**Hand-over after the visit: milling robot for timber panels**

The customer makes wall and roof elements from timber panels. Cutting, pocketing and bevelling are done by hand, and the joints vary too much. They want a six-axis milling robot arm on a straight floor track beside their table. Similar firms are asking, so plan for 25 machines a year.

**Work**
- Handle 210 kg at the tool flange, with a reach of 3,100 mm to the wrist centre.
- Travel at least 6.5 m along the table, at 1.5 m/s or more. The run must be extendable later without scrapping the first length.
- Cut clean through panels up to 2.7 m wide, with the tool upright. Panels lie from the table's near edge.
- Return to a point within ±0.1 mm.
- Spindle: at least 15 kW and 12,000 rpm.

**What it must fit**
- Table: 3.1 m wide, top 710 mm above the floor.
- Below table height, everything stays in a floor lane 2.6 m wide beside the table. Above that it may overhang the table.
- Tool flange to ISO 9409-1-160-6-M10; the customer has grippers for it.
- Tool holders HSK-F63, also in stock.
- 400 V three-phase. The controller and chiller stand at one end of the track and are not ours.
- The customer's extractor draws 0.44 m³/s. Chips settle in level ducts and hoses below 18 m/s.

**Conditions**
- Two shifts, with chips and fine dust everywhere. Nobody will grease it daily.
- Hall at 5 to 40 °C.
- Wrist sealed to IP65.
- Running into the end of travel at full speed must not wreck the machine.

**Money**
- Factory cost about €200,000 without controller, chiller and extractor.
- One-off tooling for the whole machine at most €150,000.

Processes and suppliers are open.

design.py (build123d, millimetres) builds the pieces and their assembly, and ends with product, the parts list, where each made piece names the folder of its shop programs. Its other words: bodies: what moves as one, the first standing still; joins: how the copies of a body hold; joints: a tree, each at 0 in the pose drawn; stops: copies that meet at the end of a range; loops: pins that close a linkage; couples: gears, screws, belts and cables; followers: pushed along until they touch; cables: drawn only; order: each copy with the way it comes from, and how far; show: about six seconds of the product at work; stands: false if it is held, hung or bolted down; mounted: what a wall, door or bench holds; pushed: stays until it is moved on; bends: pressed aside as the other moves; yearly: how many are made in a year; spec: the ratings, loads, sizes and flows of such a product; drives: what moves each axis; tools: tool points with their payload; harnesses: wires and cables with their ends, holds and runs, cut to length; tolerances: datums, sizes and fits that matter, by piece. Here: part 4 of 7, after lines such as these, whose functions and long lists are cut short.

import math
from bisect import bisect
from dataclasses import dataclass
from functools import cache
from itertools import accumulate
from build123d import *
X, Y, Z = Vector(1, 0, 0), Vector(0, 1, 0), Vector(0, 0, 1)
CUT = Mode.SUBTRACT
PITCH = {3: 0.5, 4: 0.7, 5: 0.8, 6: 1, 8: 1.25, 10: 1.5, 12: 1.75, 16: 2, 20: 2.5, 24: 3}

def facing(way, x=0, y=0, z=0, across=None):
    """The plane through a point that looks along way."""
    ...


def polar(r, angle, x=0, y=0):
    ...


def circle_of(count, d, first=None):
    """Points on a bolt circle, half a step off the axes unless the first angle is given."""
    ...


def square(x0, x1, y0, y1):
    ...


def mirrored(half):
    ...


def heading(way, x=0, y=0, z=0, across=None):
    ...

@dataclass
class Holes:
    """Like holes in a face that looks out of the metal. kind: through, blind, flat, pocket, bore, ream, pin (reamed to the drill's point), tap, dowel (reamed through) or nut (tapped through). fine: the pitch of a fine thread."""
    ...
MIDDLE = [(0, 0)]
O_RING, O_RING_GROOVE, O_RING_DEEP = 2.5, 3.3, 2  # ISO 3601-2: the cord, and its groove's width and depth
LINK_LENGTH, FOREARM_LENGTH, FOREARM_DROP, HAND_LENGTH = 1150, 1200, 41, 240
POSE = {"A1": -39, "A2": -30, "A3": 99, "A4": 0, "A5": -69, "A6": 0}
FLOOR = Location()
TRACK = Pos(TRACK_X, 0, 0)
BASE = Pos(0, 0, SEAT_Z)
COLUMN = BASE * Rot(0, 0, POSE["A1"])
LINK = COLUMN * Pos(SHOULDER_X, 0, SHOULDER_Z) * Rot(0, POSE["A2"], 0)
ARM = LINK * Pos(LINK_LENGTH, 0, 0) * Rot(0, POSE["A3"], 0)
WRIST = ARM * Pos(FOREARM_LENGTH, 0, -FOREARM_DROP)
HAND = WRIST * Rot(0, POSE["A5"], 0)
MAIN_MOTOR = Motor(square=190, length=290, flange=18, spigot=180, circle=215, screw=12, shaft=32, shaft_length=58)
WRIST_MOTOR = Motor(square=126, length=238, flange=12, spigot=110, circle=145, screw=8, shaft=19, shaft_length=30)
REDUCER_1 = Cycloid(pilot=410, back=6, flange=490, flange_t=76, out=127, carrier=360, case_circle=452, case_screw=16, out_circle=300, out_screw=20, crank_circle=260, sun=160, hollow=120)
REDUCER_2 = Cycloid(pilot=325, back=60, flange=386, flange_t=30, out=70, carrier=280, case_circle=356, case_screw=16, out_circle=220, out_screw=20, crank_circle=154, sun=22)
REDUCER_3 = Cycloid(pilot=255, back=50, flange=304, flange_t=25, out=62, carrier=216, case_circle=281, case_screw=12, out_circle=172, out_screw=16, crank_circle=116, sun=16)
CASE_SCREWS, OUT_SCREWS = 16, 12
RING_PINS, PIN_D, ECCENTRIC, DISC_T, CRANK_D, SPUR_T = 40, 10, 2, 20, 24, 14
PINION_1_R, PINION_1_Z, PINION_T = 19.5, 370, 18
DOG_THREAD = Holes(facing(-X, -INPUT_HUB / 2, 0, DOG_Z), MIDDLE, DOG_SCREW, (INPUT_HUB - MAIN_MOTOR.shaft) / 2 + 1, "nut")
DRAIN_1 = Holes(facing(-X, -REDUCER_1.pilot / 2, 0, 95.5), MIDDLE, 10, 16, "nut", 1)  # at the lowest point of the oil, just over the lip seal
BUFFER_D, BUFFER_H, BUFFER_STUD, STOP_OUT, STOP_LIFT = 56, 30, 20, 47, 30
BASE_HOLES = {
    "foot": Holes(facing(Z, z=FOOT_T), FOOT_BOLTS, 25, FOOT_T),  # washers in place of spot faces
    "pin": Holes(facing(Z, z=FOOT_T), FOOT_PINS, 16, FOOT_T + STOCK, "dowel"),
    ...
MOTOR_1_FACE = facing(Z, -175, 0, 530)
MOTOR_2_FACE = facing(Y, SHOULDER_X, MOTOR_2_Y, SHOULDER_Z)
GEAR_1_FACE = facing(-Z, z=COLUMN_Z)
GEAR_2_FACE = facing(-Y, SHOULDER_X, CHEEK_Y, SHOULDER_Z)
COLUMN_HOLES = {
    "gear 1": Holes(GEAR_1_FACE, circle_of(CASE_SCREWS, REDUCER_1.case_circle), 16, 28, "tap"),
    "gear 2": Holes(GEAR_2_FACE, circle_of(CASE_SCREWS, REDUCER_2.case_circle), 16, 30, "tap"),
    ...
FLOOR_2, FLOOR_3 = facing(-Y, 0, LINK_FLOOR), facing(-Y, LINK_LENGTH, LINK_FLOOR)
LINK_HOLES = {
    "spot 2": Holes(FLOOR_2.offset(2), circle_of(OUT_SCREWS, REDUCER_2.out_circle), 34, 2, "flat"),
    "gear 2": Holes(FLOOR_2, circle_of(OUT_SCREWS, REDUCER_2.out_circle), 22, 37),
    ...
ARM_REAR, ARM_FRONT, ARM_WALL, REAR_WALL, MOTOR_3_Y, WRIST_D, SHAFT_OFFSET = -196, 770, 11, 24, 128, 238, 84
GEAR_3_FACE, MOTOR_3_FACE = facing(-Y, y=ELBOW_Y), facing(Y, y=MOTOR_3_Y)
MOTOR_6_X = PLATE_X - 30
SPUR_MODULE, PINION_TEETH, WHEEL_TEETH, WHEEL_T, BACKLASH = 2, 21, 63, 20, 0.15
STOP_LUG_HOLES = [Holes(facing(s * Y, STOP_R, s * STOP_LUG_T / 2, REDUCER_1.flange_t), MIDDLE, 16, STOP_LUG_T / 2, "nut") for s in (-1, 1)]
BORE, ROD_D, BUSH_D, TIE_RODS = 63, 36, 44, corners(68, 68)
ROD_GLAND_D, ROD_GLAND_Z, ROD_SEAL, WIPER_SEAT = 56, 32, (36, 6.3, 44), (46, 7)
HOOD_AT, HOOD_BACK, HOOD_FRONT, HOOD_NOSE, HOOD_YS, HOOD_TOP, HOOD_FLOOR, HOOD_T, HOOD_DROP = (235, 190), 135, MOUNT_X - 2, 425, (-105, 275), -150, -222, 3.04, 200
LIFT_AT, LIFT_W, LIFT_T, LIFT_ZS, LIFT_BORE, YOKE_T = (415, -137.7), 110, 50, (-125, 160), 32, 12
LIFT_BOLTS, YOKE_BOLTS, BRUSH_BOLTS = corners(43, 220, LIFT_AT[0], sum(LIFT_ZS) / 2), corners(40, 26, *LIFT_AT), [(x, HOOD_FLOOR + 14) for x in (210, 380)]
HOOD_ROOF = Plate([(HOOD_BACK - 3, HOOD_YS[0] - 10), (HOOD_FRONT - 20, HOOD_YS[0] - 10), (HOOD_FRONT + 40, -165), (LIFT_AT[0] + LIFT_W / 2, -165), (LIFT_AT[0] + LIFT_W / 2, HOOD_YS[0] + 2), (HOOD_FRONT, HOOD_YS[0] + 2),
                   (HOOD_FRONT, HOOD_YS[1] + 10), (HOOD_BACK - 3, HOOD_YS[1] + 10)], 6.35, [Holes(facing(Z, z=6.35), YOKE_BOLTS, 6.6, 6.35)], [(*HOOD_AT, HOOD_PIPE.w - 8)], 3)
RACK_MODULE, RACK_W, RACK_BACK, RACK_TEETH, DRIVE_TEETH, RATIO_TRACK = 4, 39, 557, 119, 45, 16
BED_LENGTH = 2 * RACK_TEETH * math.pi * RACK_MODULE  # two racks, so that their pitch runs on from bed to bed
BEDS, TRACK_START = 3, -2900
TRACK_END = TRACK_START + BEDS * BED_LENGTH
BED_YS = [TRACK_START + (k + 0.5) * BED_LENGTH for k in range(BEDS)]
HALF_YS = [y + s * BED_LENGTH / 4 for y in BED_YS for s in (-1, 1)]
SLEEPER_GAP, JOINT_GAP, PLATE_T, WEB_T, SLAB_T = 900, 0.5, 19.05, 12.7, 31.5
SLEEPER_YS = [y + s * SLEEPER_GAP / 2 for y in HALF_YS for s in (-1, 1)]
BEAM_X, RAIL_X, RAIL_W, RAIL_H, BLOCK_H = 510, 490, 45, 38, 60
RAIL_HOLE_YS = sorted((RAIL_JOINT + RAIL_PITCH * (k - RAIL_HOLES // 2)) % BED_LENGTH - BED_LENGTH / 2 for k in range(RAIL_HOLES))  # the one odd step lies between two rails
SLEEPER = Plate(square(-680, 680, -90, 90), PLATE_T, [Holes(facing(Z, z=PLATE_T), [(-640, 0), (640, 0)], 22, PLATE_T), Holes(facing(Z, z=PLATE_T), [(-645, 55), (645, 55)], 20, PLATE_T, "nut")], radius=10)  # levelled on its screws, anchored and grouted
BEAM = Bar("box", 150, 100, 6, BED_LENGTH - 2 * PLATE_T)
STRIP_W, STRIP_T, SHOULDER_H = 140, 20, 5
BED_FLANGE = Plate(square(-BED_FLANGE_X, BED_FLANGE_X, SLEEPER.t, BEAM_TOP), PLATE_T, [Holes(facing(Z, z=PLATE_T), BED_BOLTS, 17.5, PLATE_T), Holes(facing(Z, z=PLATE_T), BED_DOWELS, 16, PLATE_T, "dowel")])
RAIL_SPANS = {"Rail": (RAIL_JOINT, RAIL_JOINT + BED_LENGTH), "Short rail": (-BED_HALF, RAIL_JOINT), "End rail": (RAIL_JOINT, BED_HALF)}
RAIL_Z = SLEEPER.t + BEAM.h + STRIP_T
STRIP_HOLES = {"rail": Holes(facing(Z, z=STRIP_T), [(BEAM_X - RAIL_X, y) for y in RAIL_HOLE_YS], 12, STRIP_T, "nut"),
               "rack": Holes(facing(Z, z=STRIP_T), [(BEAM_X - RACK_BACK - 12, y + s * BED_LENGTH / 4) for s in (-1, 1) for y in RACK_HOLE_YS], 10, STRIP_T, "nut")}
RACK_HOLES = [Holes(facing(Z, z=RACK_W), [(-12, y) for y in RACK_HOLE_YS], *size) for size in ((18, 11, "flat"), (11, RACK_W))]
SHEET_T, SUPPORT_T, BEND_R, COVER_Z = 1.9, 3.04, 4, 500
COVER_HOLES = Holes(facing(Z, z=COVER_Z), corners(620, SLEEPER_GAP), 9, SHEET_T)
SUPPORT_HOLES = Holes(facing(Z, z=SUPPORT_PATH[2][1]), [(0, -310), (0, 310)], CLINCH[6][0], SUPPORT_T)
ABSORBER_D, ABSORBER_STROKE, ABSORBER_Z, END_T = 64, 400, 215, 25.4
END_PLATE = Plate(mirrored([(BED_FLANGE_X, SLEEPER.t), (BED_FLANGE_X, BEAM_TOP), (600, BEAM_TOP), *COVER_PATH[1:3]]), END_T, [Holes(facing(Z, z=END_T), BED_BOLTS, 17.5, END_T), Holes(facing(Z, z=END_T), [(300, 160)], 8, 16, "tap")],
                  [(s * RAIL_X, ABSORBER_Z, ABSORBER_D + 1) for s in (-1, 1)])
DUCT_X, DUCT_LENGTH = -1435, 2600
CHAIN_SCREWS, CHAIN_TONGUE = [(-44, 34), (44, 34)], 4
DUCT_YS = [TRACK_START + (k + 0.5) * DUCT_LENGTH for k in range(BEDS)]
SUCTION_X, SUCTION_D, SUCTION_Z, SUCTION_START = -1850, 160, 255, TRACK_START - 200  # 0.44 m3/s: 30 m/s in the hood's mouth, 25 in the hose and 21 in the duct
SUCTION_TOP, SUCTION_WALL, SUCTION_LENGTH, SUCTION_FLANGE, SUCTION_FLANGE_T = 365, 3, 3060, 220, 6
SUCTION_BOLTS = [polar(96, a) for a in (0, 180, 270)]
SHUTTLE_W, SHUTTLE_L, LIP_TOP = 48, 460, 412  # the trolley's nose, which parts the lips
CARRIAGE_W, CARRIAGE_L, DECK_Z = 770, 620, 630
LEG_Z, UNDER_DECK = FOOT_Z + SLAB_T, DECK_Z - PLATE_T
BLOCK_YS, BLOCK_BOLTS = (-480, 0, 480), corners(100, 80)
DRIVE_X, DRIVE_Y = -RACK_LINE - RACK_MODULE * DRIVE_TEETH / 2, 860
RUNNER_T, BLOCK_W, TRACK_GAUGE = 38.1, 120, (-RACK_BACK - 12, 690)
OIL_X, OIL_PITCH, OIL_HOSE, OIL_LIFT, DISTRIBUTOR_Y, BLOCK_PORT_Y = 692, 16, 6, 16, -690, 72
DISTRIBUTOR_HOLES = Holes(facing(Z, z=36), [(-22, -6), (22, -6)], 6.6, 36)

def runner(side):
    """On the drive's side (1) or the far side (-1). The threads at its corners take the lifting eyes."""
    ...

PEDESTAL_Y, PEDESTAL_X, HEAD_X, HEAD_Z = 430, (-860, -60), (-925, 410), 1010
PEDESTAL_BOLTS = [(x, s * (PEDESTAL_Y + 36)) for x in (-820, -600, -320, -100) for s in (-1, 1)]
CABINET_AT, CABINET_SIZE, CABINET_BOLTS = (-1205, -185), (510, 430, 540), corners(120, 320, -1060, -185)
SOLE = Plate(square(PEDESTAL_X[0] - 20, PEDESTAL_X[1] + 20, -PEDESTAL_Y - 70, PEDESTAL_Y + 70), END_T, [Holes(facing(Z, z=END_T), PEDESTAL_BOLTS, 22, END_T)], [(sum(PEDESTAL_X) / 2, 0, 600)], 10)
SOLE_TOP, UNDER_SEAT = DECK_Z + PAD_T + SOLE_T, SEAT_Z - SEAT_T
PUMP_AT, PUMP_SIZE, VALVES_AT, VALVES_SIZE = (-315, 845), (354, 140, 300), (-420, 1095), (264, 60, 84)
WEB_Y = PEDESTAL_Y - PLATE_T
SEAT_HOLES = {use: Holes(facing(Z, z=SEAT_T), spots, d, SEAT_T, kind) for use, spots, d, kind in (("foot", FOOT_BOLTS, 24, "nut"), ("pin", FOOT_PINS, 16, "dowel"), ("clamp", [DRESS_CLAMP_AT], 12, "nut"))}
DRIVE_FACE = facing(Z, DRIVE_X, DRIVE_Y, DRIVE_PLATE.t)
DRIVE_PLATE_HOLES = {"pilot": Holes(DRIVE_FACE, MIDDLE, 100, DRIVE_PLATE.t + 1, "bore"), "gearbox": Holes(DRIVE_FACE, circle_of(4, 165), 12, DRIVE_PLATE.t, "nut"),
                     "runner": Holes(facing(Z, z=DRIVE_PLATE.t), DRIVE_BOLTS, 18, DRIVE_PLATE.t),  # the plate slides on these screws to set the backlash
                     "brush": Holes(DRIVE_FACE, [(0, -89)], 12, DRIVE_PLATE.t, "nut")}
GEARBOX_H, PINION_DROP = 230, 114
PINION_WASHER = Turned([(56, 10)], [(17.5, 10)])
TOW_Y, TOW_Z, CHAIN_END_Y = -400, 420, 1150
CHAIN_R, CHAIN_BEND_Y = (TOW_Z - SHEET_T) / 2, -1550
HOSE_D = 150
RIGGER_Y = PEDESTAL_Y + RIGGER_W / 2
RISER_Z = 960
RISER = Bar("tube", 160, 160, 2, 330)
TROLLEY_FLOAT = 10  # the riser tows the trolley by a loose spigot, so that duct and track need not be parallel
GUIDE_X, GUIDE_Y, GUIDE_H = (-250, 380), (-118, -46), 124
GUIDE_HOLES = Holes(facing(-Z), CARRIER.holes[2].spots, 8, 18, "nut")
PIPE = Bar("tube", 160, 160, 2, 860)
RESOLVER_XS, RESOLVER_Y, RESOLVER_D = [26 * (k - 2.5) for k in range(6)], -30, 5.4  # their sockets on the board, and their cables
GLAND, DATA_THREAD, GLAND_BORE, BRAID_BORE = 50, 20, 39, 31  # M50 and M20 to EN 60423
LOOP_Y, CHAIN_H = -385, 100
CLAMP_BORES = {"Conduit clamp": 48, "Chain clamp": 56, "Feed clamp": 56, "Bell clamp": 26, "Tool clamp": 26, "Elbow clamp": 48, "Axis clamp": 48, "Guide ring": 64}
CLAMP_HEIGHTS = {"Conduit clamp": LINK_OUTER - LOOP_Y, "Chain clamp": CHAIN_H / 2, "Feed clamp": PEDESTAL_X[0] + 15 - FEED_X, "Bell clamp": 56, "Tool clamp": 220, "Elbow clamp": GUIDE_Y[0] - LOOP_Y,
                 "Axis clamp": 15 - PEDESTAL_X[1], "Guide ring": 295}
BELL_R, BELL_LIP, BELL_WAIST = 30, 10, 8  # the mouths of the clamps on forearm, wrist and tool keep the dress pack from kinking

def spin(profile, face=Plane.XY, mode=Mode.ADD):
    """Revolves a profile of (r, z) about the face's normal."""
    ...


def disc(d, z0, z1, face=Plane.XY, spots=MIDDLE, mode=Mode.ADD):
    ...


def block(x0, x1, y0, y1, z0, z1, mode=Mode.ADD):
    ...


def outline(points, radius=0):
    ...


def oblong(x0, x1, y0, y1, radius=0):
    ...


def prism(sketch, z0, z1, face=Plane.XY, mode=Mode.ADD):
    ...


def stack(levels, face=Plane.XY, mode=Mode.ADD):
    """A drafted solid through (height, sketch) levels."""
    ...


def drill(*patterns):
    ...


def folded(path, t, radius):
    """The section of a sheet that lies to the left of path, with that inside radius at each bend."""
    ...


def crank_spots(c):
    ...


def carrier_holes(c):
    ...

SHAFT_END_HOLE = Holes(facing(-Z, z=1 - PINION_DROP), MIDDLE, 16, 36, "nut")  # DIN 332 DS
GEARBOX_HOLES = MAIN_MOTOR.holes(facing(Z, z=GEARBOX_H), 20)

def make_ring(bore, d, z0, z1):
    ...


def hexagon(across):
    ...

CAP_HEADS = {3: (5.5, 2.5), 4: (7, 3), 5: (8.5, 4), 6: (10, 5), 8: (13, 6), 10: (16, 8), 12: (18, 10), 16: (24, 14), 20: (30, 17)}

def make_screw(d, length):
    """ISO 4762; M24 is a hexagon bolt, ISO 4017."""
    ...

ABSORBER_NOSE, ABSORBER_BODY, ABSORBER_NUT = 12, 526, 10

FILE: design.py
def make_absorber_nut():
    with BuildPart() as piece:
        add(make_ring(ABSORBER_D, 74, 0, ABSORBER_NUT))
        disc(6, 0, ABSORBER_NUT, spots=circle_of(4, 76), mode=CUT)
    return piece.part


def make_buffer():
    with BuildPart() as piece:
        disc(BUFFER_D, 0, BUFFER_H)
        fillet(piece.edges().sort_by(Axis.Z)[-1], 6)
        disc(16, -BUFFER_STUD, 0)
    return piece.part


def make_rod_seal():
    """A U-cup with its lips as they stand free; the oil spreads them."""
    r, (_, width, root) = ROD_D / 2, ROD_SEAL
    with BuildPart() as piece:
        spin([(r - 0.4, 0.5), (r + 1, 0.5), (r + 2, 3), (root / 2 - 1, 0.5), (root / 2 + 0.4, 0.5), (root / 2 - 0.1, width), (r + 0.1, width)])
    return piece.part


def make_wiper():
    r, (d, width) = ROD_D / 2, WIPER_SEAT
    with BuildPart() as piece:
        spin([(r + 1, 0), (d / 2, 0), (d / 2, width), (r + 2.5, width), (r + 0.8, width + 3), (r, width + 3), (r, width + 1.5), (r + 1, width - 2)])
    return piece.part


def make_accumulator():
    with BuildPart() as piece:
        with BuildSketch(Plane.XZ):
            with Locations((0, 120)):
                Ellipse(68, 96)
                Ellipse(55, 78, mode=CUT)
            split(bisect_by=Plane.YZ)
        revolve(axis=Axis.Z)
        spin([(66, 116), (69, 118), (69, 122), (66, 124)])  # the weld between its two shells
        disc(20, -16, 0)
        prism(hexagon(36), 0, 32)
        disc(34, 208, 226)
        disc(10, -16, 50, mode=CUT)
    return piece.part


def make_gauge():
    with BuildPart() as piece:
        disc(16, -12, 0)
        prism(hexagon(22), 0, 18)
        disc(50, -12, 12, facing(-Y, z=38))
        disc(44, 10, 12, facing(-Y, z=38), mode=CUT)
    return piece.part


def rail_section(play=0):
    w = RAIL_W / 2 + play
    return outline(mirrored([(w, -play), (w, 12 + play), (w - 6, 17 + play), (w - 6, 22 - play), (w, 27 - play), (w, RAIL_H - 4 + play), (w - 4, RAIL_H + play)]))


def make_rail(y0, y1):
    with BuildPart() as piece:
        prism(rail_section(), -y1, -y0, facing(-Y))
        for d, z in ((14, 0), (20, 21)):
            disc(d, z, RAIL_H, spots=[(0, bed + y) for bed in (0, BED_LENGTH) for y in RAIL_HOLE_YS if y0 < bed + y < y1], mode=CUT)
    return piece.part

BLOCK_HOLES = Holes(facing(Z, z=BLOCK_H), BLOCK_BOLTS, 12, 18, "nut")


def make_rail_block():
    with BuildPart() as piece:
        block(-43, 43, -85, 85, 9, BLOCK_H - 2)
        block(-BLOCK_W / 2, BLOCK_W / 2, -60, 60, BLOCK_H - 18, BLOCK_H)
        disc(12, BLOCK_H - 2, BLOCK_H, spots=[(0, BLOCK_PORT_Y)])  # the port's adapter, with its O-ring
        disc(5, 0, BLOCK_H, spots=[(0, BLOCK_PORT_Y)], mode=CUT)
        prism(rail_section(0.04), -85, 85, facing(-Y), CUT)
        drill(BLOCK_HOLES)
    return piece.part


def make_clamp(name):
    """Its axis lies along x, on a stand-off with an M12 stud."""
    height, bore = CLAMP_HEIGHTS[name], CLAMP_BORES[name]
    with BuildPart() as piece:
        disc(12, -12, 0)
        prism(hexagon(19), 0, height)
        disc(bore + 14, -15, 15, facing(X, z=height))
        disc(bore, -15, 15, facing(X, z=height), mode=CUT)
    return piece.part


def make_bell_clamp(name):
    """A split clamp whose bore flares out on both sides. Its axis lies along x, on a stand-off with an M12 stud."""
    height, r, half = CLAMP_HEIGHTS[name], CLAMP_BORES[name] / 2, BELL_R + BELL_WAIST / 2
    with BuildPart() as piece:
        with BuildSketch(Plane.XZ) as section:
            Polygon(*square(-half, half, height + r, height + r + BELL_R + BELL_LIP + 0.5), align=None)
            fillet(section.vertices().group_by(Axis.Y)[0], BELL_R)
            fillet(section.vertices().group_by(Axis.Y)[-1], BELL_LIP)
        revolve(axis=Axis((0, 0, height), X))
        disc(12, -12, 0)
        prism(hexagon(19), 0, height - r - BELL_R)
    return piece.part


EARTH_FACE, BRUSH_MOUTH, CLIP_RING = facing(Z, z=14), facing(-X, -36, 0, 26), facing(X, z=OIL_LIFT)
ELBOW_MOUTH, DISTRIBUTOR_INLET = facing(-X, -18, 0, 9), facing(Z, z=50)
DISTRIBUTOR_OUTLETS = [facing(Y, OIL_PITCH * k, 29, OIL_LIFT) for k in (-1, 0, 1)]


def make_earth_stud():
    """With the nut that clamps the ring terminal."""
    with BuildPart() as piece:
        disc(8, -12, 28)
        prism(hexagon(17), 0, EARTH_FACE.origin.Z)
        prism(hexagon(13), 2, 10, EARTH_FACE)
    return piece.part


def make_oil_brush():
    """Its tuft wipes the pinion's teeth."""
    with BuildPart() as piece:
        spin([(0, -74), (4.5, -74), (4.5, -20), (6, -20), (6, 33), (0, 33)])
        prism(hexagon(17), 0, 8)
        disc(10, -36, 0, BRUSH_MOUTH)
        disc(2, -36, 0, BRUSH_MOUTH, mode=CUT)
        disc(3, -74, 29, mode=CUT)
    return piece.part


def make_oil_elbow():
    with BuildPart() as piece:
        disc(8, -7, 0)
        prism(hexagon(12), 0, 15)
        disc(10, -18, 0, ELBOW_MOUTH)
        disc(2, -18, 0, ELBOW_MOUTH, mode=CUT)
        disc(3, -7, 11, mode=CUT)
    return piece.part


def make_distributor():
    """Its metering pistons are left out."""
    with BuildPart() as piece:
        prism(oblong(-30, 30, -15, 15, 2), 0, DISTRIBUTOR_HOLES.depth)
        for mouth in (DISTRIBUTOR_INLET, *DISTRIBUTOR_OUTLETS):
            prism(hexagon(12), -15, 0, mouth)
            disc(2, -35, 0, mouth, mode=CUT)
        disc(4, -OIL_PITCH - 2, OIL_PITCH + 2, CLIP_RING, mode=CUT)
        drill(DISTRIBUTOR_HOLES)
    return piece.part


def make_hose_clip():
    with BuildPart() as piece:
        disc(6, -10, 0)
        block(-7, 7, -7, 7, 0, 23)
        disc(6, -7, 7, CLIP_RING, mode=CUT)
    return piece.part


def make_energy_chain(side, end_y):
    """Its lying half (side -1) or its towed half (1), about the middle of the bend; the links of each are drawn as one."""
    half, end, z = CHAIN_H / 2, end_y - CHAIN_BEND_Y, side * CHAIN_R
    with BuildPart() as piece:
        for wall, mode in ((0, Mode.ADD), (12, CUT)):
            w, h = 70 - wall, half - wall
            with BuildSketch(Plane.XZ) as section, Locations((0, z)):
                Rectangle(2 * w, 2 * h)
            revolve(section.sketch, Axis((0, 0, 0), side * X), 89.5, mode=mode)
            block(-w, w, 0, end - 20, z - h, z + h, mode)
        block(-60, 60, end - 21, end + 50, z - half, z - half + CHAIN_TONGUE)
        for d, spots in ((24, MIDDLE), (9, CHAIN_SCREWS)):
            disc(d, 0, CHAIN_TONGUE, facing(Z, 0, end, z - half), spots, CUT)
    return piece.part


def make_conduit_guide():
    with BuildPart() as piece:
        prism(oblong(*GUIDE_Y, 0, GUIDE_H, 12), *GUIDE_X, facing(X))
        prism(oblong(GUIDE_Y[0] + 4, GUIDE_Y[1] - 4, 4, GUIDE_H - 4, 8), GUIDE_X[0] + 30, GUIDE_X[1] - 30, facing(X), CUT)
        disc(GLAND_BORE, *GUIDE_X, facing(X, 0, sum(GUIDE_Y) / 2, CLAMP_HEIGHTS["Bell clamp"]), mode=CUT)
        drill(GUIDE_HOLES)
    return piece.part


WHIP_FOOT, WHIP_LEAN, WHIP_LENGTH, WHIP_BORE = 80, -9, 660, 60
WHIP_RING = facing(X, 0, WHIP_BORE / 2 + 9, 300)


def make_whip_foot():
    with BuildPart() as piece:
        spin([(0, -18), (8, -18), (8, 0), (40, 0), (40, 14), (24, 20), (24, WHIP_FOOT + 8), (0, WHIP_FOOT + 8)])
        with Locations((0, 0, WHIP_FOOT)):
            Sphere(18.04, mode=CUT)
    return piece.part


def make_whip():
    """The sprung rod that holds up the slack of the spindle's conduit, about the ball in its foot; the conduit slides in its ring."""
    with BuildPart() as piece:
        Sphere(18)
        disc(12, 0, WHIP_LENGTH)
        disc(WHIP_BORE + 14, -10, 10, WHIP_RING)
        disc(WHIP_BORE, -10, 10, WHIP_RING, mode=CUT)
    return piece.part


def make_grommet():
    with BuildPart() as piece:
        spin([(8, -14), (25.4, -14), (24.8, 6), (30, 6), (30, 9), (14, 9), (8, 2)])
    return piece.part


SCREEN_RING = facing(Y, z=8)


def make_screen_clamp():
    with BuildPart() as piece:
        disc(4, -5, 0)
        block(-6, 6, -5, 5, 0, 14)
        disc(10, 14, 22)  # the knurled screw that presses its saddle on the screen
        disc(RESOLVER_D, -5, 5, SCREEN_RING, mode=CUT)
    return piece.part


def make_gland(bore):
    with BuildPart() as piece:
        spin([(0, -14), (GLAND / 2, -14), (GLAND / 2, 0), (28, 0), (28, 20), (22, 28), (0, 28)])
        prism(hexagon(58), 0, 7)
        disc(bore, -14, 28, mode=CUT)
    return piece.part


def make_conduit_gland():
    with BuildPart() as piece:
        disc(GLAND, -14, 0)
        disc(56, 0, 36)
        prism(hexagon(58), 0, 7)
        disc(GLAND_BORE, -14, 8, mode=CUT)
        disc(CLAMP_BORES["Conduit clamp"], 8, 36, mode=CUT)
    return piece.part


def make_lock_nut(d):
    with BuildPart() as piece:
        prism(hexagon(d + 8), -6, 0)
        disc(d, -6, 0, mode=CUT)
    return piece.part


SOCKET_H = 26


def make_motor_socket():
    with BuildPart() as piece:
        disc(GLAND, -14, 0)
        prism(oblong(-41, 41, -26, 26, 5), 0, SOCKET_H)
        prism(oblong(-37, 37, -22, 22, 1), SOCKET_H - 1, SOCKET_H, mode=CUT)
    return piece.part


def make_data_socket():
    with BuildPart() as piece:
        spin([(0, SOCKET_H - 1), (11, SOCKET_H - 1), (11, SOCKET_H), (13, SOCKET_H), (13, 4), (16, 4), (16, 0), (DATA_THREAD / 2, 0), (DATA_THREAD / 2, -14), (0, -14)])
    return piece.part


# Spindle power, signals, air and coolant go in at the back and out of the lid; the lid's last two feed the air unit's switch and the lubricator
SOCKET_SIZES = (44, 26, *[16] * 5)
CABINET_SOCKETS = [facing(Y, x, CABINET_SIZE[1] / 2 + 22, z) for x, z in ((-200, 440), (-130, 440), (-70, 440), (-130, 380), (-70, 380))]
LID_SOCKETS = [facing(Z, x, y, CABINET_SIZE[2] + 22) for x, y in ((160, 10), (160, -45), (215, -85), (160, -85), (160, -125), (215, -135), (215, -175))]


def sockets(mouths, sizes=SOCKET_SIZES):
    for mouth, d in zip(mouths, sizes):
        disc(d, -23, 0, mouth)
        disc(d - 4, -1, 0, mouth, mode=CUT)


def make_cabinet():
    w, d, h = CABINET_SIZE
    with BuildPart() as piece:
        prism(oblong(-w / 2, w / 2, -d / 2, d / 2, 6), 0, h - 2)
        prism(oblong(1.5 - w / 2, w / 2 - 1.5, 1.5 - d / 2, d / 2 - 1.5, 4.5), 3, h, mode=CUT)
        sockets(CABINET_SOCKETS)
        block(-200, 200, d / 2 - 36, d / 2 - 1, 270, 330)  # terminal rail
        disc(9, 0, 3, spots=[(x - CABINET_AT[0], y - CABINET_AT[1]) for x, y in CABINET_BOLTS], mode=CUT)
    return piece.part


def make_cabinet_lid():
    w, d, h = CABINET_SIZE
    with BuildPart() as piece:
        prism(oblong(-2 - w / 2, w / 2 + 2, -2 - d / 2, d / 2 + 2, 8), h - 30, h)
        prism(oblong(-w / 2, w / 2, -d / 2, d / 2, 6), h - 30, h - 2, mode=CUT)
        sockets(LID_SOCKETS)
        prism(oblong(80, 220, 45, 205, 8), h, h + 10)  # filter vent
        for k in range(6):
            block(92, 208, 59 + 24 * k, 71 + 24 * k, h + 4, h + 10, CUT)
    return piece.part


def unit_sockets(w, deep, h):
    """For the lead and a hose; the air unit has its outlet on top."""
    return [*[facing(-X, -w / 2 - 18, y, deep / 2) for y in (20, -20)], facing(Y, 30 - w / 2, h / 2 + 18, deep - 14)]


PUMP_SOCKETS = [*unit_sockets(*PUMP_SIZE)[:2], *[facing(s * X, s * (PUMP_SIZE[0] / 2 + 18), -70, PUMP_SIZE[1] - 30) for s in (-1, 1)]]  # its lead, and an outlet for the pinion and for each runner


def wall_case(w, deep, h, corner, edge):
    """With two fixing ears, its back on z = 0."""
    prism(oblong(-w / 2, w / 2, -h / 2, h / 2, corner), 0, deep)
    fillet(edges().group_by(Axis.Z)[-1], edge)
    prism(oblong(-w / 2 - 32, w / 2 + 32, -20, 20, 6), 0, 3)
    disc(9, 0, 3, spots=[(s * (w / 2 + 18), 0) for s in (-1, 1)], mode=CUT)


PUMP_WINDOW, PUMP_WINDOW_DEEP = (-146, 146, -8, 108), 48


def make_lubricator():
    """A rounded frame round a sunk panel, with the oil level behind a deep window."""
    w, deep, h = PUMP_SIZE
    with BuildPart() as piece:
        wall_case(w, deep, h, 46, 14)
        stack([(deep - 10, oblong(26 - w / 2, w / 2 - 26, 26 - h / 2, h / 2 - 26, 20)), (deep, oblong(20 - w / 2, w / 2 - 20, 20 - h / 2, h / 2 - 20, 26))], mode=CUT)
        prism(oblong(*PUMP_WINDOW, 16), deep - PUMP_WINDOW_DEEP, deep, mode=CUT)
        disc(36, deep - 10, deep + 4, spots=[(20, -80)])
        sockets(PUMP_SOCKETS, SOCKET_SIZES[2:])
    return piece.part


def make_lubricator_window():
    (x0, x1, y0, y1), deep = PUMP_WINDOW, PUMP_SIZE[1]
    with BuildPart() as piece:
        prism(oblong(x0, x1, y0, y1, 16), deep - PUMP_WINDOW_DEEP, deep - 10)
        prism(oblong(x0 + 4, x1 - 4, y0 + 4, y1 - 4, 12), deep - PUMP_WINDOW_DEEP + 4, deep, mode=CUT)
    return piece.part


def make_air_unit():
    """The pressure switch stands on its top."""
    w, deep, h = VALVES_SIZE
    with BuildPart() as piece:
        wall_case(w, deep, h, 10, 6)
        prism(oblong(-8, w / 2, h / 2 - 20, h / 2 + 54, 8), 0, deep - 8)
        disc(40, deep - 8, deep + 2, spots=[(w / 4, h / 2 + 26)])
        sockets(unit_sockets(w, deep, h), SOCKET_SIZES[2:])
    return piece.part


VALVE_SOCKET, VALVE_INLET = (facing(Z, 60, y, 40) for y in (26, -26))
VALVE_OUTLETS = [facing(Z, x, y, 88) for x, y in ((0, -14), (-19, -14), (-38, -14), (-38, 14))]  # tool release, air purge, hood down and up


def make_valve_terminal():
    with BuildPart() as piece:
        block(-72, 72, -40, 40, 0, 20)
        for k in range(5):
            block(19 * k - 47, 19 * k - 29, -38, 38, 20, 72)
            disc(12, 72, 88, spots=[(19 * k - 38, y) for y in (-14, 14)])
        disc(6.6, 0, 20, spots=[(-60, 0), (60, 0)], mode=CUT)
        sockets([VALVE_SOCKET, VALVE_INLET], SOCKET_SIZES[2:])
    return piece.part


LIFT_RODS, PISTON_Z = [(-39, 0), (39, 0)], LIFT_ZS[1] - 30
LIFT_PORTS = [facing(Z, x, -LIFT_T / 2 - 12, z) for x, z in ((-4, LIFT_ZS[1] - 2), (4, LIFT_ZS[0] + 58))]
LIFT_HOLES = Holes(facing(-Y, -LIFT_AT[0], 9 - LIFT_T / 2), LIFT_BOLTS, 9, LIFT_T - 9)
YOKE_HOLES = Holes(facing(-Z, z=HOOD_TOP + HOOD_ROOF.t), [(x - LIFT_AT[0], y - LIFT_AT[1]) for x, y in YOKE_BOLTS], 6, YOKE_T, "nut")
BRUSH_T = 4


def make_lift_cylinder():
    """About its piston rod, with sensor grooves and a throttle elbow at each port."""
    (z0, z1), w, t = LIFT_ZS, LIFT_W / 2, LIFT_T / 2
    with BuildPart() as piece:
        prism(oblong(-w, w, -t, t, 6), z0, z1)
        for x in (-44, -34, 34, 44):
            block(x - 2.5, x + 2.5, -t, 5 - t, z0, z1, CUT)
        for port in LIFT_PORTS:
            disc(16, -2, 24, facing(-Y, port.origin.X, -t, port.origin.Z - 18))
        sockets(LIFT_PORTS, (12, 12))
        disc(20.06, z0, z1, spots=LIFT_RODS, mode=CUT)
        disc(16.06, z0, PISTON_Z, mode=CUT)
        disc(LIFT_BORE, PISTON_Z - HOOD_DROP - 16, PISTON_Z, mode=CUT)
        drill(LIFT_HOLES, Holes(LIFT_HOLES.face.offset(9), LIFT_BOLTS, 15, 9, "flat"))
    return piece.part


def make_lift_yoke():
    z = YOKE_HOLES.face.origin.Z
    with BuildPart() as piece:
        prism(oblong(1 - LIFT_W / 2, LIFT_W / 2 - 1, 2 - LIFT_T / 2, LIFT_T / 2 - 2, 5), z, z + YOKE_T)
        disc(20, z, LIFT_ZS[1] + 45, spots=LIFT_RODS)
        disc(16, z, PISTON_Z)
        disc(LIFT_BORE - 0.06, PISTON_Z - 16, PISTON_Z)
        drill(YOKE_HOLES)
    return piece.part


def make_hood_brush():
    """Its holder, and the bristles in tufts."""
    (x0, z), (x1, _) = BRUSH_BOLTS
    with BuildPart() as piece:
        prism(oblong(x0 - 35, x1 + 35, z - 16, z + 9, 2), 0, BRUSH_T)
        for k in range(12):
            block(x0 - 34 + 20 * k, x0 - 16 + 20 * k, z - 50, z - 16, 0.5, BRUSH_T - 0.5)
        disc(5.5, 0, BRUSH_T, spots=BRUSH_BOLTS, mode=CUT)
    return piece.part


def duct_flange():
    with BuildSketch() as shape:
        Circle(SUCTION_FLANGE / 2)
        add(oblong(-100, 100, 76, 120), mode=CUT)
    return shape.sketch


def make_suction_duct():
    """One flanged length of the slotted duct, on two feet."""
    axis, length = facing(-Y, z=SUCTION_Z), SUCTION_LENGTH
    with BuildPart() as piece:
        disc(SUCTION_D, -length, 0, axis)
        block(-31, 31, 0, length, SUCTION_Z, SUCTION_TOP)
        block(-80, 80, 0, length, SUCTION_TOP - 5, SUCTION_TOP)
        for y in (length / 4, 3 * length / 4):
            prism(outline(mirrored([(110, 0), (60, SUCTION_Z - 40)])), -y - 3, -y + 3, facing(-Y))
            block(-110, 110, y, y + 60, 0, 6)
        for y in (0, length - SUCTION_FLANGE_T):
            prism(duct_flange(), -y - SUCTION_FLANGE_T, -y, axis)
            disc(9, -y - SUCTION_FLANGE_T, -y, axis, SUCTION_BOLTS, CUT)
        disc(SUCTION_D - 2 * SUCTION_WALL, -length, 0, axis, mode=CUT)
        block(-27, 27, 0, length, SUCTION_Z, SUCTION_TOP, CUT)
    return piece.part


def make_duct_lip(side):
    """The two lips lean on each other and shut the slot; at the trolley they stand parted."""
    def section(x, z):
        return outline([(side * u, v) for u, v in ((27, SUCTION_TOP), (46, SUCTION_TOP), (46, SUCTION_TOP + 4), (32, SUCTION_TOP + 6), (x + 4, z), (x, z - 3))])
    shut, parted = (0.1, LIP_TOP - 8), (SHUTTLE_W / 2 + 0.5, LIP_TOP)
    stations = [(SUCTION_START, shut), *[(s * (SHUTTLE_L / 2 + run) - RIGGER_Y, tip) for s, run, tip in ((-1, 220, shut), (-1, 0, parted), (1, 0, parted), (1, 220, shut))], (SUCTION_START + BEDS * SUCTION_LENGTH, shut)]
    with BuildPart() as piece:
        stack([(-y, section(*tip)) for y, tip in stations], facing(-Y))
    return piece.part


def make_duct_cap():
    """Taken off to sweep the duct out; z = 0 is its outer face."""
    with BuildPart() as piece:
        prism(duct_flange(), 0, SUCTION_FLANGE_T)
        prism(oblong(-46, 46, 0, LIP_TOP - SUCTION_Z, 6), 0, SUCTION_FLANGE_T)
        prism(folded(mirrored([(-50, 1), (-50, -36)])[::-1], 2, 4), -10, 10, facing(-Y))
        disc(9, 0, SUCTION_FLANGE_T, spots=SUCTION_BOLTS, mode=CUT)
    return piece.part


def make_suction_trolley():
    """Two frames on four rollers, hooked under the duct's rails; four stays carry the tall hood, which narrows to the nose between the lips."""
    top, neck, r, (w, n) = SUCTION_TOP, RISER_Z - 60, RISER.w / 2, (SHUTTLE_W / 2, SHUTTLE_L / 2)
    spigot, bridge = r - RISER.wall - TROLLEY_FLOAT, LIP_TOP + 6
    with BuildPart() as piece:
        for s in (-1, 1):
            block(s * 80.2, s * 90, -300, 300, top - 16, bridge + 12)
            block(s * 66, s * 81, -300, 300, top - 16, top - 5.2)
            block(-85, 85, s * 150, s * 190, bridge, bridge + 12)
            prism(outline([(-w + 1, s * (n - 18)), (w - 1, s * (n - 18)), (0, s * (n + 150))][::s]), top - 10, bridge)  # the plough that parts the lips
            disc(44, 54, 81, facing(s * X, z=top + 22.1), [(-260, 0), (260, 0)])
            for e in (-1, 1):
                foot, head = Vector(s * 84, e * 280, bridge - 4), Vector(s * 50, e * 50, neck - 6)
                disc(16, 0, (head - foot).length, Plane(foot, z_dir=head - foot))
        for wall, mode in ((0, Mode.ADD), (3, CUT)):
            nose = oblong(wall - w, w - wall, wall - n, n - wall, 18)
            stack([(top - 60 - wall, nose), (bridge + 20, nose), (neck, oblong(wall - 74, 74 - wall, wall - 74, 74 - wall, 66))], mode=mode)
            disc(2 * (r - 5 * wall), neck - 1, neck + 30, mode=mode)
            disc(2 * (spigot - wall), neck, RISER_Z + 50, mode=mode)
    return piece.part


def make_trolley_sleeve():
    """With a fold between its two cuffs, which are stretched on; z = 0 is the riser's end."""
    r = RISER.w / 2
    with BuildPart() as piece:
        spin([(r - 0.2, -56), (r - 0.2, -30), (r + 12, -15), (r - 0.2, 0), (r - 0.2, 26), (r + 4, 26), (r + 4, 0), (r + 16, -15), (r + 4, -30), (r + 4, -56)])
    return piece.part


def make_sleeve_clip():
    r = RISER.w / 2 + 3.7
    with BuildPart() as piece:
        spin(square(r, r + 0.8, 0, 12))
        disc(10, -12, 12, facing(Y, r + 5.4, 0, 6))  # the worm's housing
    return piece.part


BAND_SLIT, BAND_LUG = 6, 10
BAND_SPOTS = [(-HOSE_D / 2 - 13, z) for z in (-7, 16)]
BAND_HOLES = {"head": Holes(facing(X, BAND_SLIT / 2 + BAND_LUG), BAND_SPOTS, 6.6, BAND_LUG), "thread": Holes(facing(X, -BAND_SLIT / 2), BAND_SPOTS, 6, BAND_LUG, "nut")}


def make_hose_band():
    """A stepped, slit band that grips the end of a pipe, on z = 0, and the hose that leaves it; a screw draws each step shut."""
    pipe, hose = PIPE.w / 2, HOSE_D / 2
    with BuildPart() as piece:
        spin([(pipe, -14), (pipe, 0), (hose, 0), (hose, 24), (hose + 3, 24), (hose + 3, 5), (pipe + 2, 3), (pipe + 2, -14)])
        for r, z0, z1 in ((pipe, -14, 0), (hose, 0, 24)):
            block(-BAND_SLIT / 2 - BAND_LUG, BAND_SLIT / 2 + BAND_LUG, -hose - 19, -r, z0, z1)
        block(-BAND_SLIT / 2, BAND_SLIT / 2, -hose - 19, 0, -14, 24, CUT)
        drill(*BAND_HOLES.values())
    return piece.part


# ================================================================ the work: a panel on a slatted table
TABLE_X, TABLE_Y, TABLE_Z, SLAT_PITCH, PANEL_T = (400, 3500), (-3300, 3400), 710, 210, 45


def make_table():
    with BuildPart() as piece:
        for x in (TABLE_X[0] + 40, sum(TABLE_X) / 2 - 40, TABLE_X[1] - 120):
            block(x, x + 80, *TABLE_Y, TABLE_Z - 360, TABLE_Z - 60)
            with Locations((x + 40, sum(TABLE_Y) / 2, (TABLE_Z - 360) / 2)), GridLocations(0, 1600, 1, 5):
                Box(80, 160, TABLE_Z - 360)
        with Locations((sum(TABLE_X) / 2, sum(TABLE_Y) / 2, TABLE_Z - 30)), GridLocations(0, SLAT_PITCH, 1, 32):
            Box(TABLE_X[1] - TABLE_X[0], 100, 60)
    return piece.part


def make_panel():
    with BuildPart() as piece:
        block(TABLE_X[0], 2500, -2100, 3200, TABLE_Z, TABLE_Z + PANEL_T)
        for x, y in ((620, -1560), (2250, -1450)):
            prism(oblong(x - 70, x + 70, y - 70, y + 70, 10), TABLE_Z + 15, TABLE_Z + PANEL_T, mode=CUT)
        for k in range(8):
            x, y = 560 + 950 * (k % 2), -900 + 1000 * (k // 2)
            brace = outline([(x, y), (x + 820, y + 120), (x + 820, y + 330), (x + 330, y + 380), (x + 200, y + 860), (x, y + 860)], 30)
            with BuildSketch() as kerf:
                add(brace)
                offset(amount=-20, mode=CUT)
            prism(kerf.sketch, TABLE_Z + 4, TABLE_Z + PANEL_T, mode=CUT)
    return piece.part


# ================================================================ the list of pieces: what each is, and where its copies stand
PIECES, PLACES = {}, {}
ORANGE, BLACK, GREY, DUSTY, ZINC = "#d4611f paint", "#222324 paint", "#9aa0a4 paint", "#bdb4a4 paint", "zinc steel"
GEAR_STEEL, WEAR_STEEL, SOFT_ALU, SHEET_ALU = "case-hardening steel 16MnCr5", "wear steel 450 HB", "aluminium 1050-H14", "aluminium 5052-H32"
S235, S355, DC01, IRON, A356, ALU, C45, ALLOY = "mild steel S235", "structural steel S355", "steel DC01", "ductile iron", "aluminium A356", "aluminium 6061-T6", "steel C45", "alloy steel 42CrMo4"


def on(body, *places):
    return [(body, place) for place in places]


def tapped(*patterns):
    return [{"male": False, "d": h.d, "pitch": h.pitch, "from": list(a.position), "to": list(b.position)}
            for h in patterns if h.kind in ("tap", "nut") for a, b in zip(h.places(), h.places(lift=-h.depth))]


def thread(d, z0, z1, male=True, pitch=None):
    return [{"male": male, "d": d, "pitch": pitch or PITCH[d], "from": [0, 0, z0], "to": [0, 0, z1]}]


def threaded(shape):
    return [t for d, z0, z1 in shape.threads for t in thread(d, z0, z1, not shape.inner)]


def made(name, material, finish, places, **more):
    PIECES[name], PLACES[name] = {"folder": name.lower().replace(" ", "_"), "material": material, "finish": finish, **more}, places


def bought(name, what, places, finish="steel", kg=None, **more):
    PIECES[name], PLACES[name] = {"bought": what, "finish": finish, **({"grams": round(1000 * kg)} if kg else {}), **more}, places


def screws(name, d, length, places, **more):
    SCREWS[name] = d, length
    bought(name, f"{'ISO4762' if d in CAP_HEADS else 'ISO4017'} M{d}x{length}", places, "blackened steel", **more)


def bearings(name, what, outer, inner):
    bought(f"{name} outer ring", what, outer)
    bought(f"{name} inner ring", what, [(body, place) for body, (_, place) in zip(inner, outer)])


def shaft_seals(name, size, places):
    bought(name, "radial shaft seal {} x {} x {} with dust lip, FKM".format(*size), places, "black rubber", 0.02)


def o_ring(name, host, shape):
    z, width, root = shape.grooves[0]
    bought(name, f"ORING {root}x{O_RING}", [(body, place * Pos(0, 0, z + width / 2)) for body, place in PLACES[host]], "black rubber", material="rubber NBR")


def at(name, k=1):
    return PLACES[name][k - 1][1]


def within(name, holes, lift=0):
    """A place in each of these holes, in every copy of a piece."""
    return [(body, p) for body, place in PLACES[name] for p in holes.places(place, lift)]


def laid(name, shape=None):
    shape = shape or make_screw(*SCREWS[name])
    return [place * shape for _, place in PLACES[name]]


SCREWS = {}  # cap screws are 12.9, the foot bolts and tie rods 8.8; all are set with medium thread lock, as are the threaded pins, eyes and nuts
SIDES, INWARD = (Rot(0, 0, 0), Rot(0, 0, 180)), Rot(180, 0, 0)

# track
made("Sleeper", S235, BLACK, on("track", *[TRACK * Pos(0, y, 0) for y in SLEEPER_YS]))
made("Bed beam", S235, BLACK, on("track", *[TRACK * heading(Y, s * BEAM_X, y - BEAM.length / 2, SLEEPER.t + BEAM.h / 2) for y in BED_YS for s in (-1, 1)]))
made("Rail strip", S235, BLACK, on("track", *[TRACK * Pos(0, y, RAIL_Z - STRIP_T) * side * Pos(-BEAM_X, 0, 0) for y in BED_YS for side in SIDES]))
made("Cover support", S235, BLACK, on("track", *[TRACK * Pos(0, y, SLEEPER.t) * Rot(0, 0, 90) for y in SLEEPER_YS]))
bed_end = lambda y, s, back=0: TRACK * heading(s * Y, y=y + s * (BED_LENGTH / 2 - back), across=-s * X)
made("Bed flange", S355, BLACK, on("track", *[bed_end(y, s, BED_FLANGE.t) for y in BED_YS for s in (-1, 1)]))
made("End plate", S355, DUSTY, on("track", bed_end(BED_YS[0], -1), bed_end(BED_YS[-1], 1)))
splices = lambda holes, lift=0: on("track", *[p for k in range(1, BEDS) for p in holes.places(at("Bed flange", 2 * k), lift)])
bought("Bed dowel", "ISO2338 16x32", splices(BED_FLANGE.holes[1], -16))
screws("Bed bolt", 16, 65, splices(BED_FLANGE.holes[0], BED_FLANGE.t) + within("End plate", END_PLATE.holes[0]))
bought("Bed nut", "ISO4032 M16", [(body, p * INWARD) for body, p in splices(BED_FLANGE.holes[0], -BED_FLANGE.t) + within("End plate", END_PLATE.holes[0], -END_PLATE.t - BED_FLANGE.t)])
bought("Levelling screw", "ISO4026 M20x40", within("Sleeper", SLEEPER.holes[1], 40 - SLEEPER.t), "blackened steel")
made("Rack", C45, "steel", on("track", *[TRACK * Pos(-RACK_BACK, y, RAIL_Z) for y in HALF_YS]))
made("Track cover", DC01, DUSTY, on("track", *[TRACK * Pos(0, y, 0) for y in HALF_YS]))
made("Cable duct", DC01, GREY, on("track", *[Pos(DUCT_X, y, 0) for y in DUCT_YS]))
GUIDE = "profile rail guide size 45, hole pitch 105; flange blocks with double end seals, scrapers and top oil port"
for name, beds in (("Rail", BED_YS[:-1]), ("Short rail", BED_YS[:1]), ("End rail", BED_YS[-1:])):  # the far side's are turned end for end, which staggers the joints
    middle = (TRACK_START + TRACK_END) / 2
    bought(name, GUIDE, on("track", *[TRACK * Pos(0, middle, RAIL_Z) * side * Pos(-RAIL_X, y - middle, 0) for y in beds for side in SIDES]), kg=0.0104 * (RAIL_SPANS[name][1] - RAIL_SPANS[name][0]))
bought("Rail block", GUIDE, on("carriage", *[TRACK * Pos(s * RAIL_X, y, RAIL_Z) for y in BLOCK_YS for s in (-1, 1)]), kg=3.3, threads=tapped(BLOCK_HOLES))
screws("Rail screw", 12, 40, within("Rail strip", STRIP_HOLES["rail"], 21))
bought("Rail cap", "closing cap 20 x 4 for the holes of a size 45 rail", within("Rail strip", STRIP_HOLES["rail"], RAIL_H), "black plastic", material="acetal")
screws("Rack screw", 10, 45, within("Rack", RACK_HOLES[0], -RACK_HOLES[0].depth))
bought("Cover nut", "CLINCH M6", [(body, p * INWARD) for body, p in within("Cover support", SUPPORT_HOLES, -SUPPORT_T)], ZINC)
bought("Cover screw", "serrated flange screw DIN 6921 M6x10", within("Track cover", COVER_HOLES), ZINC, threads=thread(6, 0, -10))
bought("Shock absorber", f"hydraulic shock absorber M{ABSORBER_D} x 2, stroke {ABSORBER_STROKE}, 7 kJ", [(body, place * Pos(x, y) * INWARD) for body, place in PLACES["End plate"] for x, y, _ in END_PLATE.windows],
       "blackened steel", 9, threads=thread(ABSORBER_D, ABSORBER_NOSE - ABSORBER_BODY, ABSORBER_NOSE, pitch=2))
bought("Absorber nut", f"locking ring M{ABSORBER_D} x 2", [(body, place * Pos(0, 0, z)) for z in (0, -END_PLATE.t - ABSORBER_NUT) for body, place in PLACES["Shock absorber"]],
       "blackened steel", threads=thread(ABSORBER_D, 0, ABSORBER_NUT, False, 2))
EXTRACTION = f"slotted extraction duct {SUCTION_D} in flanged lengths of {SUCTION_LENGTH}, with sealing lips, suction trolley and clean-out cap"
bought("Suction duct", EXTRACTION, on("track", *[Pos(SUCTION_X, SUCTION_START + k * SUCTION_LENGTH, 0) for k in range(BEDS)]), ZINC, 44)
for name in ("Outer duct lip", "Inner duct lip"):
    bought(name, EXTRACTION, on("track", Pos(SUCTION_X, 0, 0)), "black rubber", material="rubber EPDM")
bought("Duct cap", EXTRACTION, on("track", heading(-Y, SUCTION_X, SUCTION_START + BEDS * SUCTION_LENGTH + SUCTION_FLANGE_T, SUCTION_Z)), ZINC, 2)
duct_bolts = lambda lift: within("Suction duct", Holes(facing(-Y, 0, SUCTION_LENGTH, SUCTION_Z), SUCTION_BOLTS, 9, SUCTION_FLANGE_T), lift)
screws("Duct bolt", 8, 25, duct_bolts(SUCTION_FLANGE_T))
bought("Duct nut", "ISO4032 M8", [(body, p * INWARD) for body, p in duct_bolts(-SUCTION_FLANGE_T)])
bought("Suction trolley", EXTRACTION, on("carriage", Pos(SUCTION_X, -RIGGER_Y, 0)), "#74787b paint", 18)
bought("Trolley sleeve", "rubber bellows sleeve 160", on("carriage", Pos(SUCTION_X, -RIGGER_Y, RISER_Z)), "black rubber", material="rubber EPDM")
bought("Sleeve clip", "worm-drive hose clip DIN 3017, 160-180 x 12", on("carriage", *[at("Trolley sleeve") * Pos(0, 0, z) for z in (-49, 7)]), ZINC, flexible=True)
bought("Table", "slatted timber table", on("track", FLOOR), "spruce", 550, material="spruce", prop=True)
bought("Panel", "laminated veneer lumber panel 45", on("track", FLOOR), "#d8c3a2 paint", 250, material="plywood", prop=True)

# carriage
for name in ("Runner", "Far runner"):
    made(name, S235, ORANGE, on("carriage", TRACK * Pos(0, 0, LEG_Z - RUNNER_T)))
made("Portal plate", S235, ORANGE, on("carriage", TRACK * heading(-Y, y=PLATE_T - CARRIAGE_L), TRACK * heading(-Y, y=CARRIAGE_L)))
made("Side plate", S235, ORANGE, on("carriage", TRACK * heading(X, -CARRIAGE_W), TRACK * heading(X, CARRIAGE_W - WEB_T)))
made("Deck", S235, ORANGE, on("carriage", Pos(0, 0, UNDER_DECK)))
made("Deck rib", S235, ORANGE, on("carriage", heading(X, PEDESTAL_X[0]), heading(X, PEDESTAL_X[1] - PLATE_T)))
made("Tow plate", S235, ORANGE, on("carriage", Pos(0, 0, TOW_Z)))
made("Deck pad", S235, ORANGE, on("carriage", *[Pos(0, y, DECK_Z) for _, y in PEDESTAL_BOLTS[:2]]))
made("Pedestal sole", S235, ORANGE, on("carriage", Pos(0, 0, SOLE_TOP - SOLE.t)))
made("Pedestal cheek", S235, ORANGE, on("carriage", heading(-Y, y=-WEB_Y), heading(-Y, y=PEDESTAL_Y)))
made("Pedestal web", S235, ORANGE, on("carriage", heading(X, PEDESTAL_X[0] + 15), heading(X, PEDESTAL_X[1] - 15 - WEB_T)))
made("Nose web", S235, ORANGE, on("carriage", heading(X, HEAD_X[1] - 5 - WEB_T)))
made("Seat plate", S235, ORANGE, on("carriage", Pos(0, 0, UNDER_SEAT)))
screws("Block screw", 12, 45, within("Runner", runner(1).holes[0]) + within("Far runner", runner(-1).holes[0]))
screws("Pedestal screw", 20, 55, within("Pedestal sole", SOLE.holes[0]))
made("Drive plate", S235, ORANGE, on("carriage", TRACK * Pos(0, 0, LEG_Z)))
screws("Drive plate screw", 16, 55, within("Drive plate", DRIVE_PLATE_HOLES["runner"]))

GEARBOX_AT = at("Drive plate") * DRIVE_FACE.location
MESHED = Rot(0, 0, (BED_YS[1] - DRIVE_Y) / (math.pi * RACK_MODULE) * 360 / DRIVE_TEETH)
GEARBOX = f"planetary gearbox size 140, {RATIO_TRACK}:1, 900 N m"
bought("Track gearbox", GEARBOX, on("carriage", GEARBOX_AT), BLACK, 12, threads=tapped(GEARBOX_HOLES))
bought("Track gearbox output", GEARBOX, on("track pinion", GEARBOX_AT * MESHED), kg=6, threads=tapped(SHAFT_END_HOLE))
bought("Track gearbox input", GEARBOX, on("track rotor", GEARBOX_AT * heading(-Z, z=GEARBOX_H, across=-Y)), kg=1)
made("Track pinion", ALLOY, "steel", on("track pinion", GEARBOX_AT * MESHED * Pos(0, 0, -PINION_DROP)))
made("Pinion washer", C45, "steel", within("Track gearbox output", SHAFT_END_HOLE, 1))
screws("Pinion screw", 16, 35, within("Track gearbox output", SHAFT_END_HOLE, 1 + PINION_WASHER.length))
screws("Gearbox screw", 12, 35, within("Drive plate", DRIVE_PLATE_HOLES["gearbox"], 14))

# arm castings
made("Base", IRON, BLACK, on("carriage", BASE))
made("Rotating column", IRON, ORANGE, on("column", COLUMN), threads=tapped(COLUMN_HOLES["pivot"]))
made("Link arm", IRON, ORANGE, on("link arm", LINK), threads=tapped(LINK_HOLES["pin"]))
made("Forearm", A356, ORANGE, on("forearm", ARM))
made("Wrist body", IRON, ORANGE, on("wrist", WRIST))
made("Swing housing", A356, ORANGE, on("swing", HAND))
bought("Foot washer", "ISO7089 M24", within("Base", BASE_HOLES["foot"]))
screws("Foot bolt", 24, 65, within("Base", BASE_HOLES["foot"], 4))
bought("Foot pin", "ISO2338 16x32", within("Seat plate", SEAT_HOLES["pin"], -16))
made("Shoulder cover", "PA12", ORANGE, on("link arm", LINK * FLOOR_2.location))
made("Elbow cover", "PA12", ORANGE, on("link arm", LINK * FLOOR_3.location))
screws("Hub cover screw", 6, 16, [p for k in (2, 3) for p in within("Link arm", LINK_HOLES[f"cover {k}"], 6)])

# Flange sealant shuts the seats of motors and reducers against their oil
# motors: (the body of the housing, that of the rotor, the place with the shaft along +z, the turn of the rotor)
PHASE_5 = 180 / PINION_TEETH + 90 * WHEEL_TEETH / PINION_TEETH
PHASE_4 = 180 + PHASE_5
roll_line = lambda x, z=0, turn=0: WRIST * heading(X, x, 0, z, Z) * Rot(0, 0, turn)
MOTORS = {
    "Main": [("carriage", "track rotor", at("Track gearbox input"), 0),
             ("column", "rotor 1", COLUMN * MOTOR_1_FACE.location * Rot(0, 0, 90) * INWARD, 0),
             ("column", "rotor 2", COLUMN * MOTOR_2_FACE.location * Rot(0, 0, 180) * INWARD, 0),
             ("forearm", "rotor 3", ARM * MOTOR_3_FACE.location * INWARD, 0)],
    "Wrist": [("forearm", "rotor 4", roll_line(ARM_REAR - FOREARM_LENGTH, SHAFT_OFFSET, -90), PHASE_4 + 90),
              ("forearm", "rotor 5", roll_line(ARM_REAR - FOREARM_LENGTH, -SHAFT_OFFSET, -90), 90 - PHASE_5),
              ("forearm", "rotor 6", roll_line(MOTOR_6_X, 0, -90), 180)]}
for size, motor, rating, kgs in (("Main", MAIN_MOTOR, "6.9 kW, 22 N m, 60 N m peak, 4700 rpm, with shaft seal, resolver and 24 V brake 55 N m", (7, 10.5, 6, 3, 0.3)),
                                 ("Wrist", WRIST_MOTOR, "2.9 kW, 9 N m, 22 N m peak, 4700 rpm, with shaft seal, resolver and 24 V brake 14 N m", (2.8, 4, 2, 1, 0.2))):
    unit = f"AC servo motor 400 V, {rating}"
    fixed = [(body, place) for body, _, place, _ in MOTORS[size]]
    for part, finish, kg in zip(("motor", "motor stator", "motor rotor", "motor brake", "motor resolver"), (BLACK, "copper", "steel", "blackened steel", "copper"), kgs):
        bought(f"{size} {part}", unit, [(body, place * Rot(0, 0, turn)) for _, body, place, turn in MOTORS[size]] if "rotor" in part else fixed, finish, kg)
    screws(f"{size} motor screw", motor.screw, 35 if size == "Main" else 25, within(f"{size} motor", motor.holes(facing(-Z, z=-motor.flange), 0)))

# main reducers: (sizes, the body of the case, that of the carrier, place, ratio, kg, screw lengths)
PINION_1_RATIO = (-MOTOR_1_FACE.origin.X - PINION_1_R) / PINION_1_R
CYCLOIDS = {1: (REDUCER_1, "column", "carriage", COLUMN * GEAR_1_FACE.location, (RING_PINS * REDUCER_1.first_stage + 1) * PINION_1_RATIO, 100, (100, 60)),
            2: (REDUCER_2, "column", "link arm", COLUMN * GEAR_2_FACE.location, RING_PINS * REDUCER_2.first_stage + 1, 72, (55, 70)),
            3: (REDUCER_3, "forearm", "link arm", ARM * GEAR_3_FACE.location, RING_PINS * REDUCER_3.first_stage + 1, 40, (50, 65))}
CARRIER_TURNS = {1: POSE["A1"], 2: -POSE["A2"], 3: POSE["A3"]}
for axis, (c, case_body, carrier_body, place, ratio, kg, lengths) in CYCLOIDS.items():
    unit, name = f"cycloidal reducer {c.flange}, {ratio:.0f}:1, with angular contact main bearings, lip seal and mastering notch", f"A{axis} reducer"
    carrier, throw = place * Rot(0, 0, CARRIER_TURNS[axis]), -RING_PINS * CARRIER_TURNS[axis]
    bought(f"{name} case", unit, on(case_body, place), ORANGE, 0.33 * kg, threads=tapped(*STOP_LUG_HOLES, DRAIN_1) if c.hollow else [])
    bought(f"{name} carrier", unit, on(carrier_body, carrier), kg=0.37 * kg, threads=tapped(carrier_holes(c)))
    bought(f"{name} disc", unit, on(f"disc {axis}.1", carrier * Pos(*polar(ECCENTRIC, throw), c.middle + DISC_T / 2 + 0.1)), kg=0.07 * kg)
    bought(f"{name} rear disc", unit, on(f"disc {axis}.2", carrier * Pos(*polar(-ECCENTRIC, throw), c.middle - DISC_T / 2 - 0.1)), kg=0.07 * kg)
    bought(f"{name} crank", unit, [(f"crank {axis}.{k}", carrier * Pos(*spot) * Rot(0, 0, throw)) for k, spot in enumerate(crank_spots(c), 1)], kg=0.02 * kg)
    bought(f"{name} main bearing", unit, on(case_body, *[place * Pos(0, 0, c.middle + s * (DISC_T + 8.2)) for s in (-1, 1)]), kg=0.025 * kg)
    bought(f"{name} lip seal", unit, on(case_body, place * Pos(0, 0, c.out - 14)), "black rubber", 0.2)
    bought(f"{name} input gear", unit, on(f"rotor {axis}", MOTORS["Main"][axis][2]), kg=1.2, threads=tapped(DOG_THREAD))
    screws(f"A{axis} case screw", c.case_screw, lengths[0], within(f"{name} case", Holes(facing(Z, z=c.flange_t), circle_of(CASE_SCREWS, c.case_circle), 0, 0)))
    screws(f"A{axis} output screw", c.out_screw, lengths[1], within("Base", BASE_HOLES["gear"]) if c.hollow else within("Link arm", LINK_HOLES[f"gear {axis}"]))
bought("A1 reducer centre gear", PIECES["A1 reducer case"]["bought"], on("centre gear", at("A1 reducer case")), kg=7)
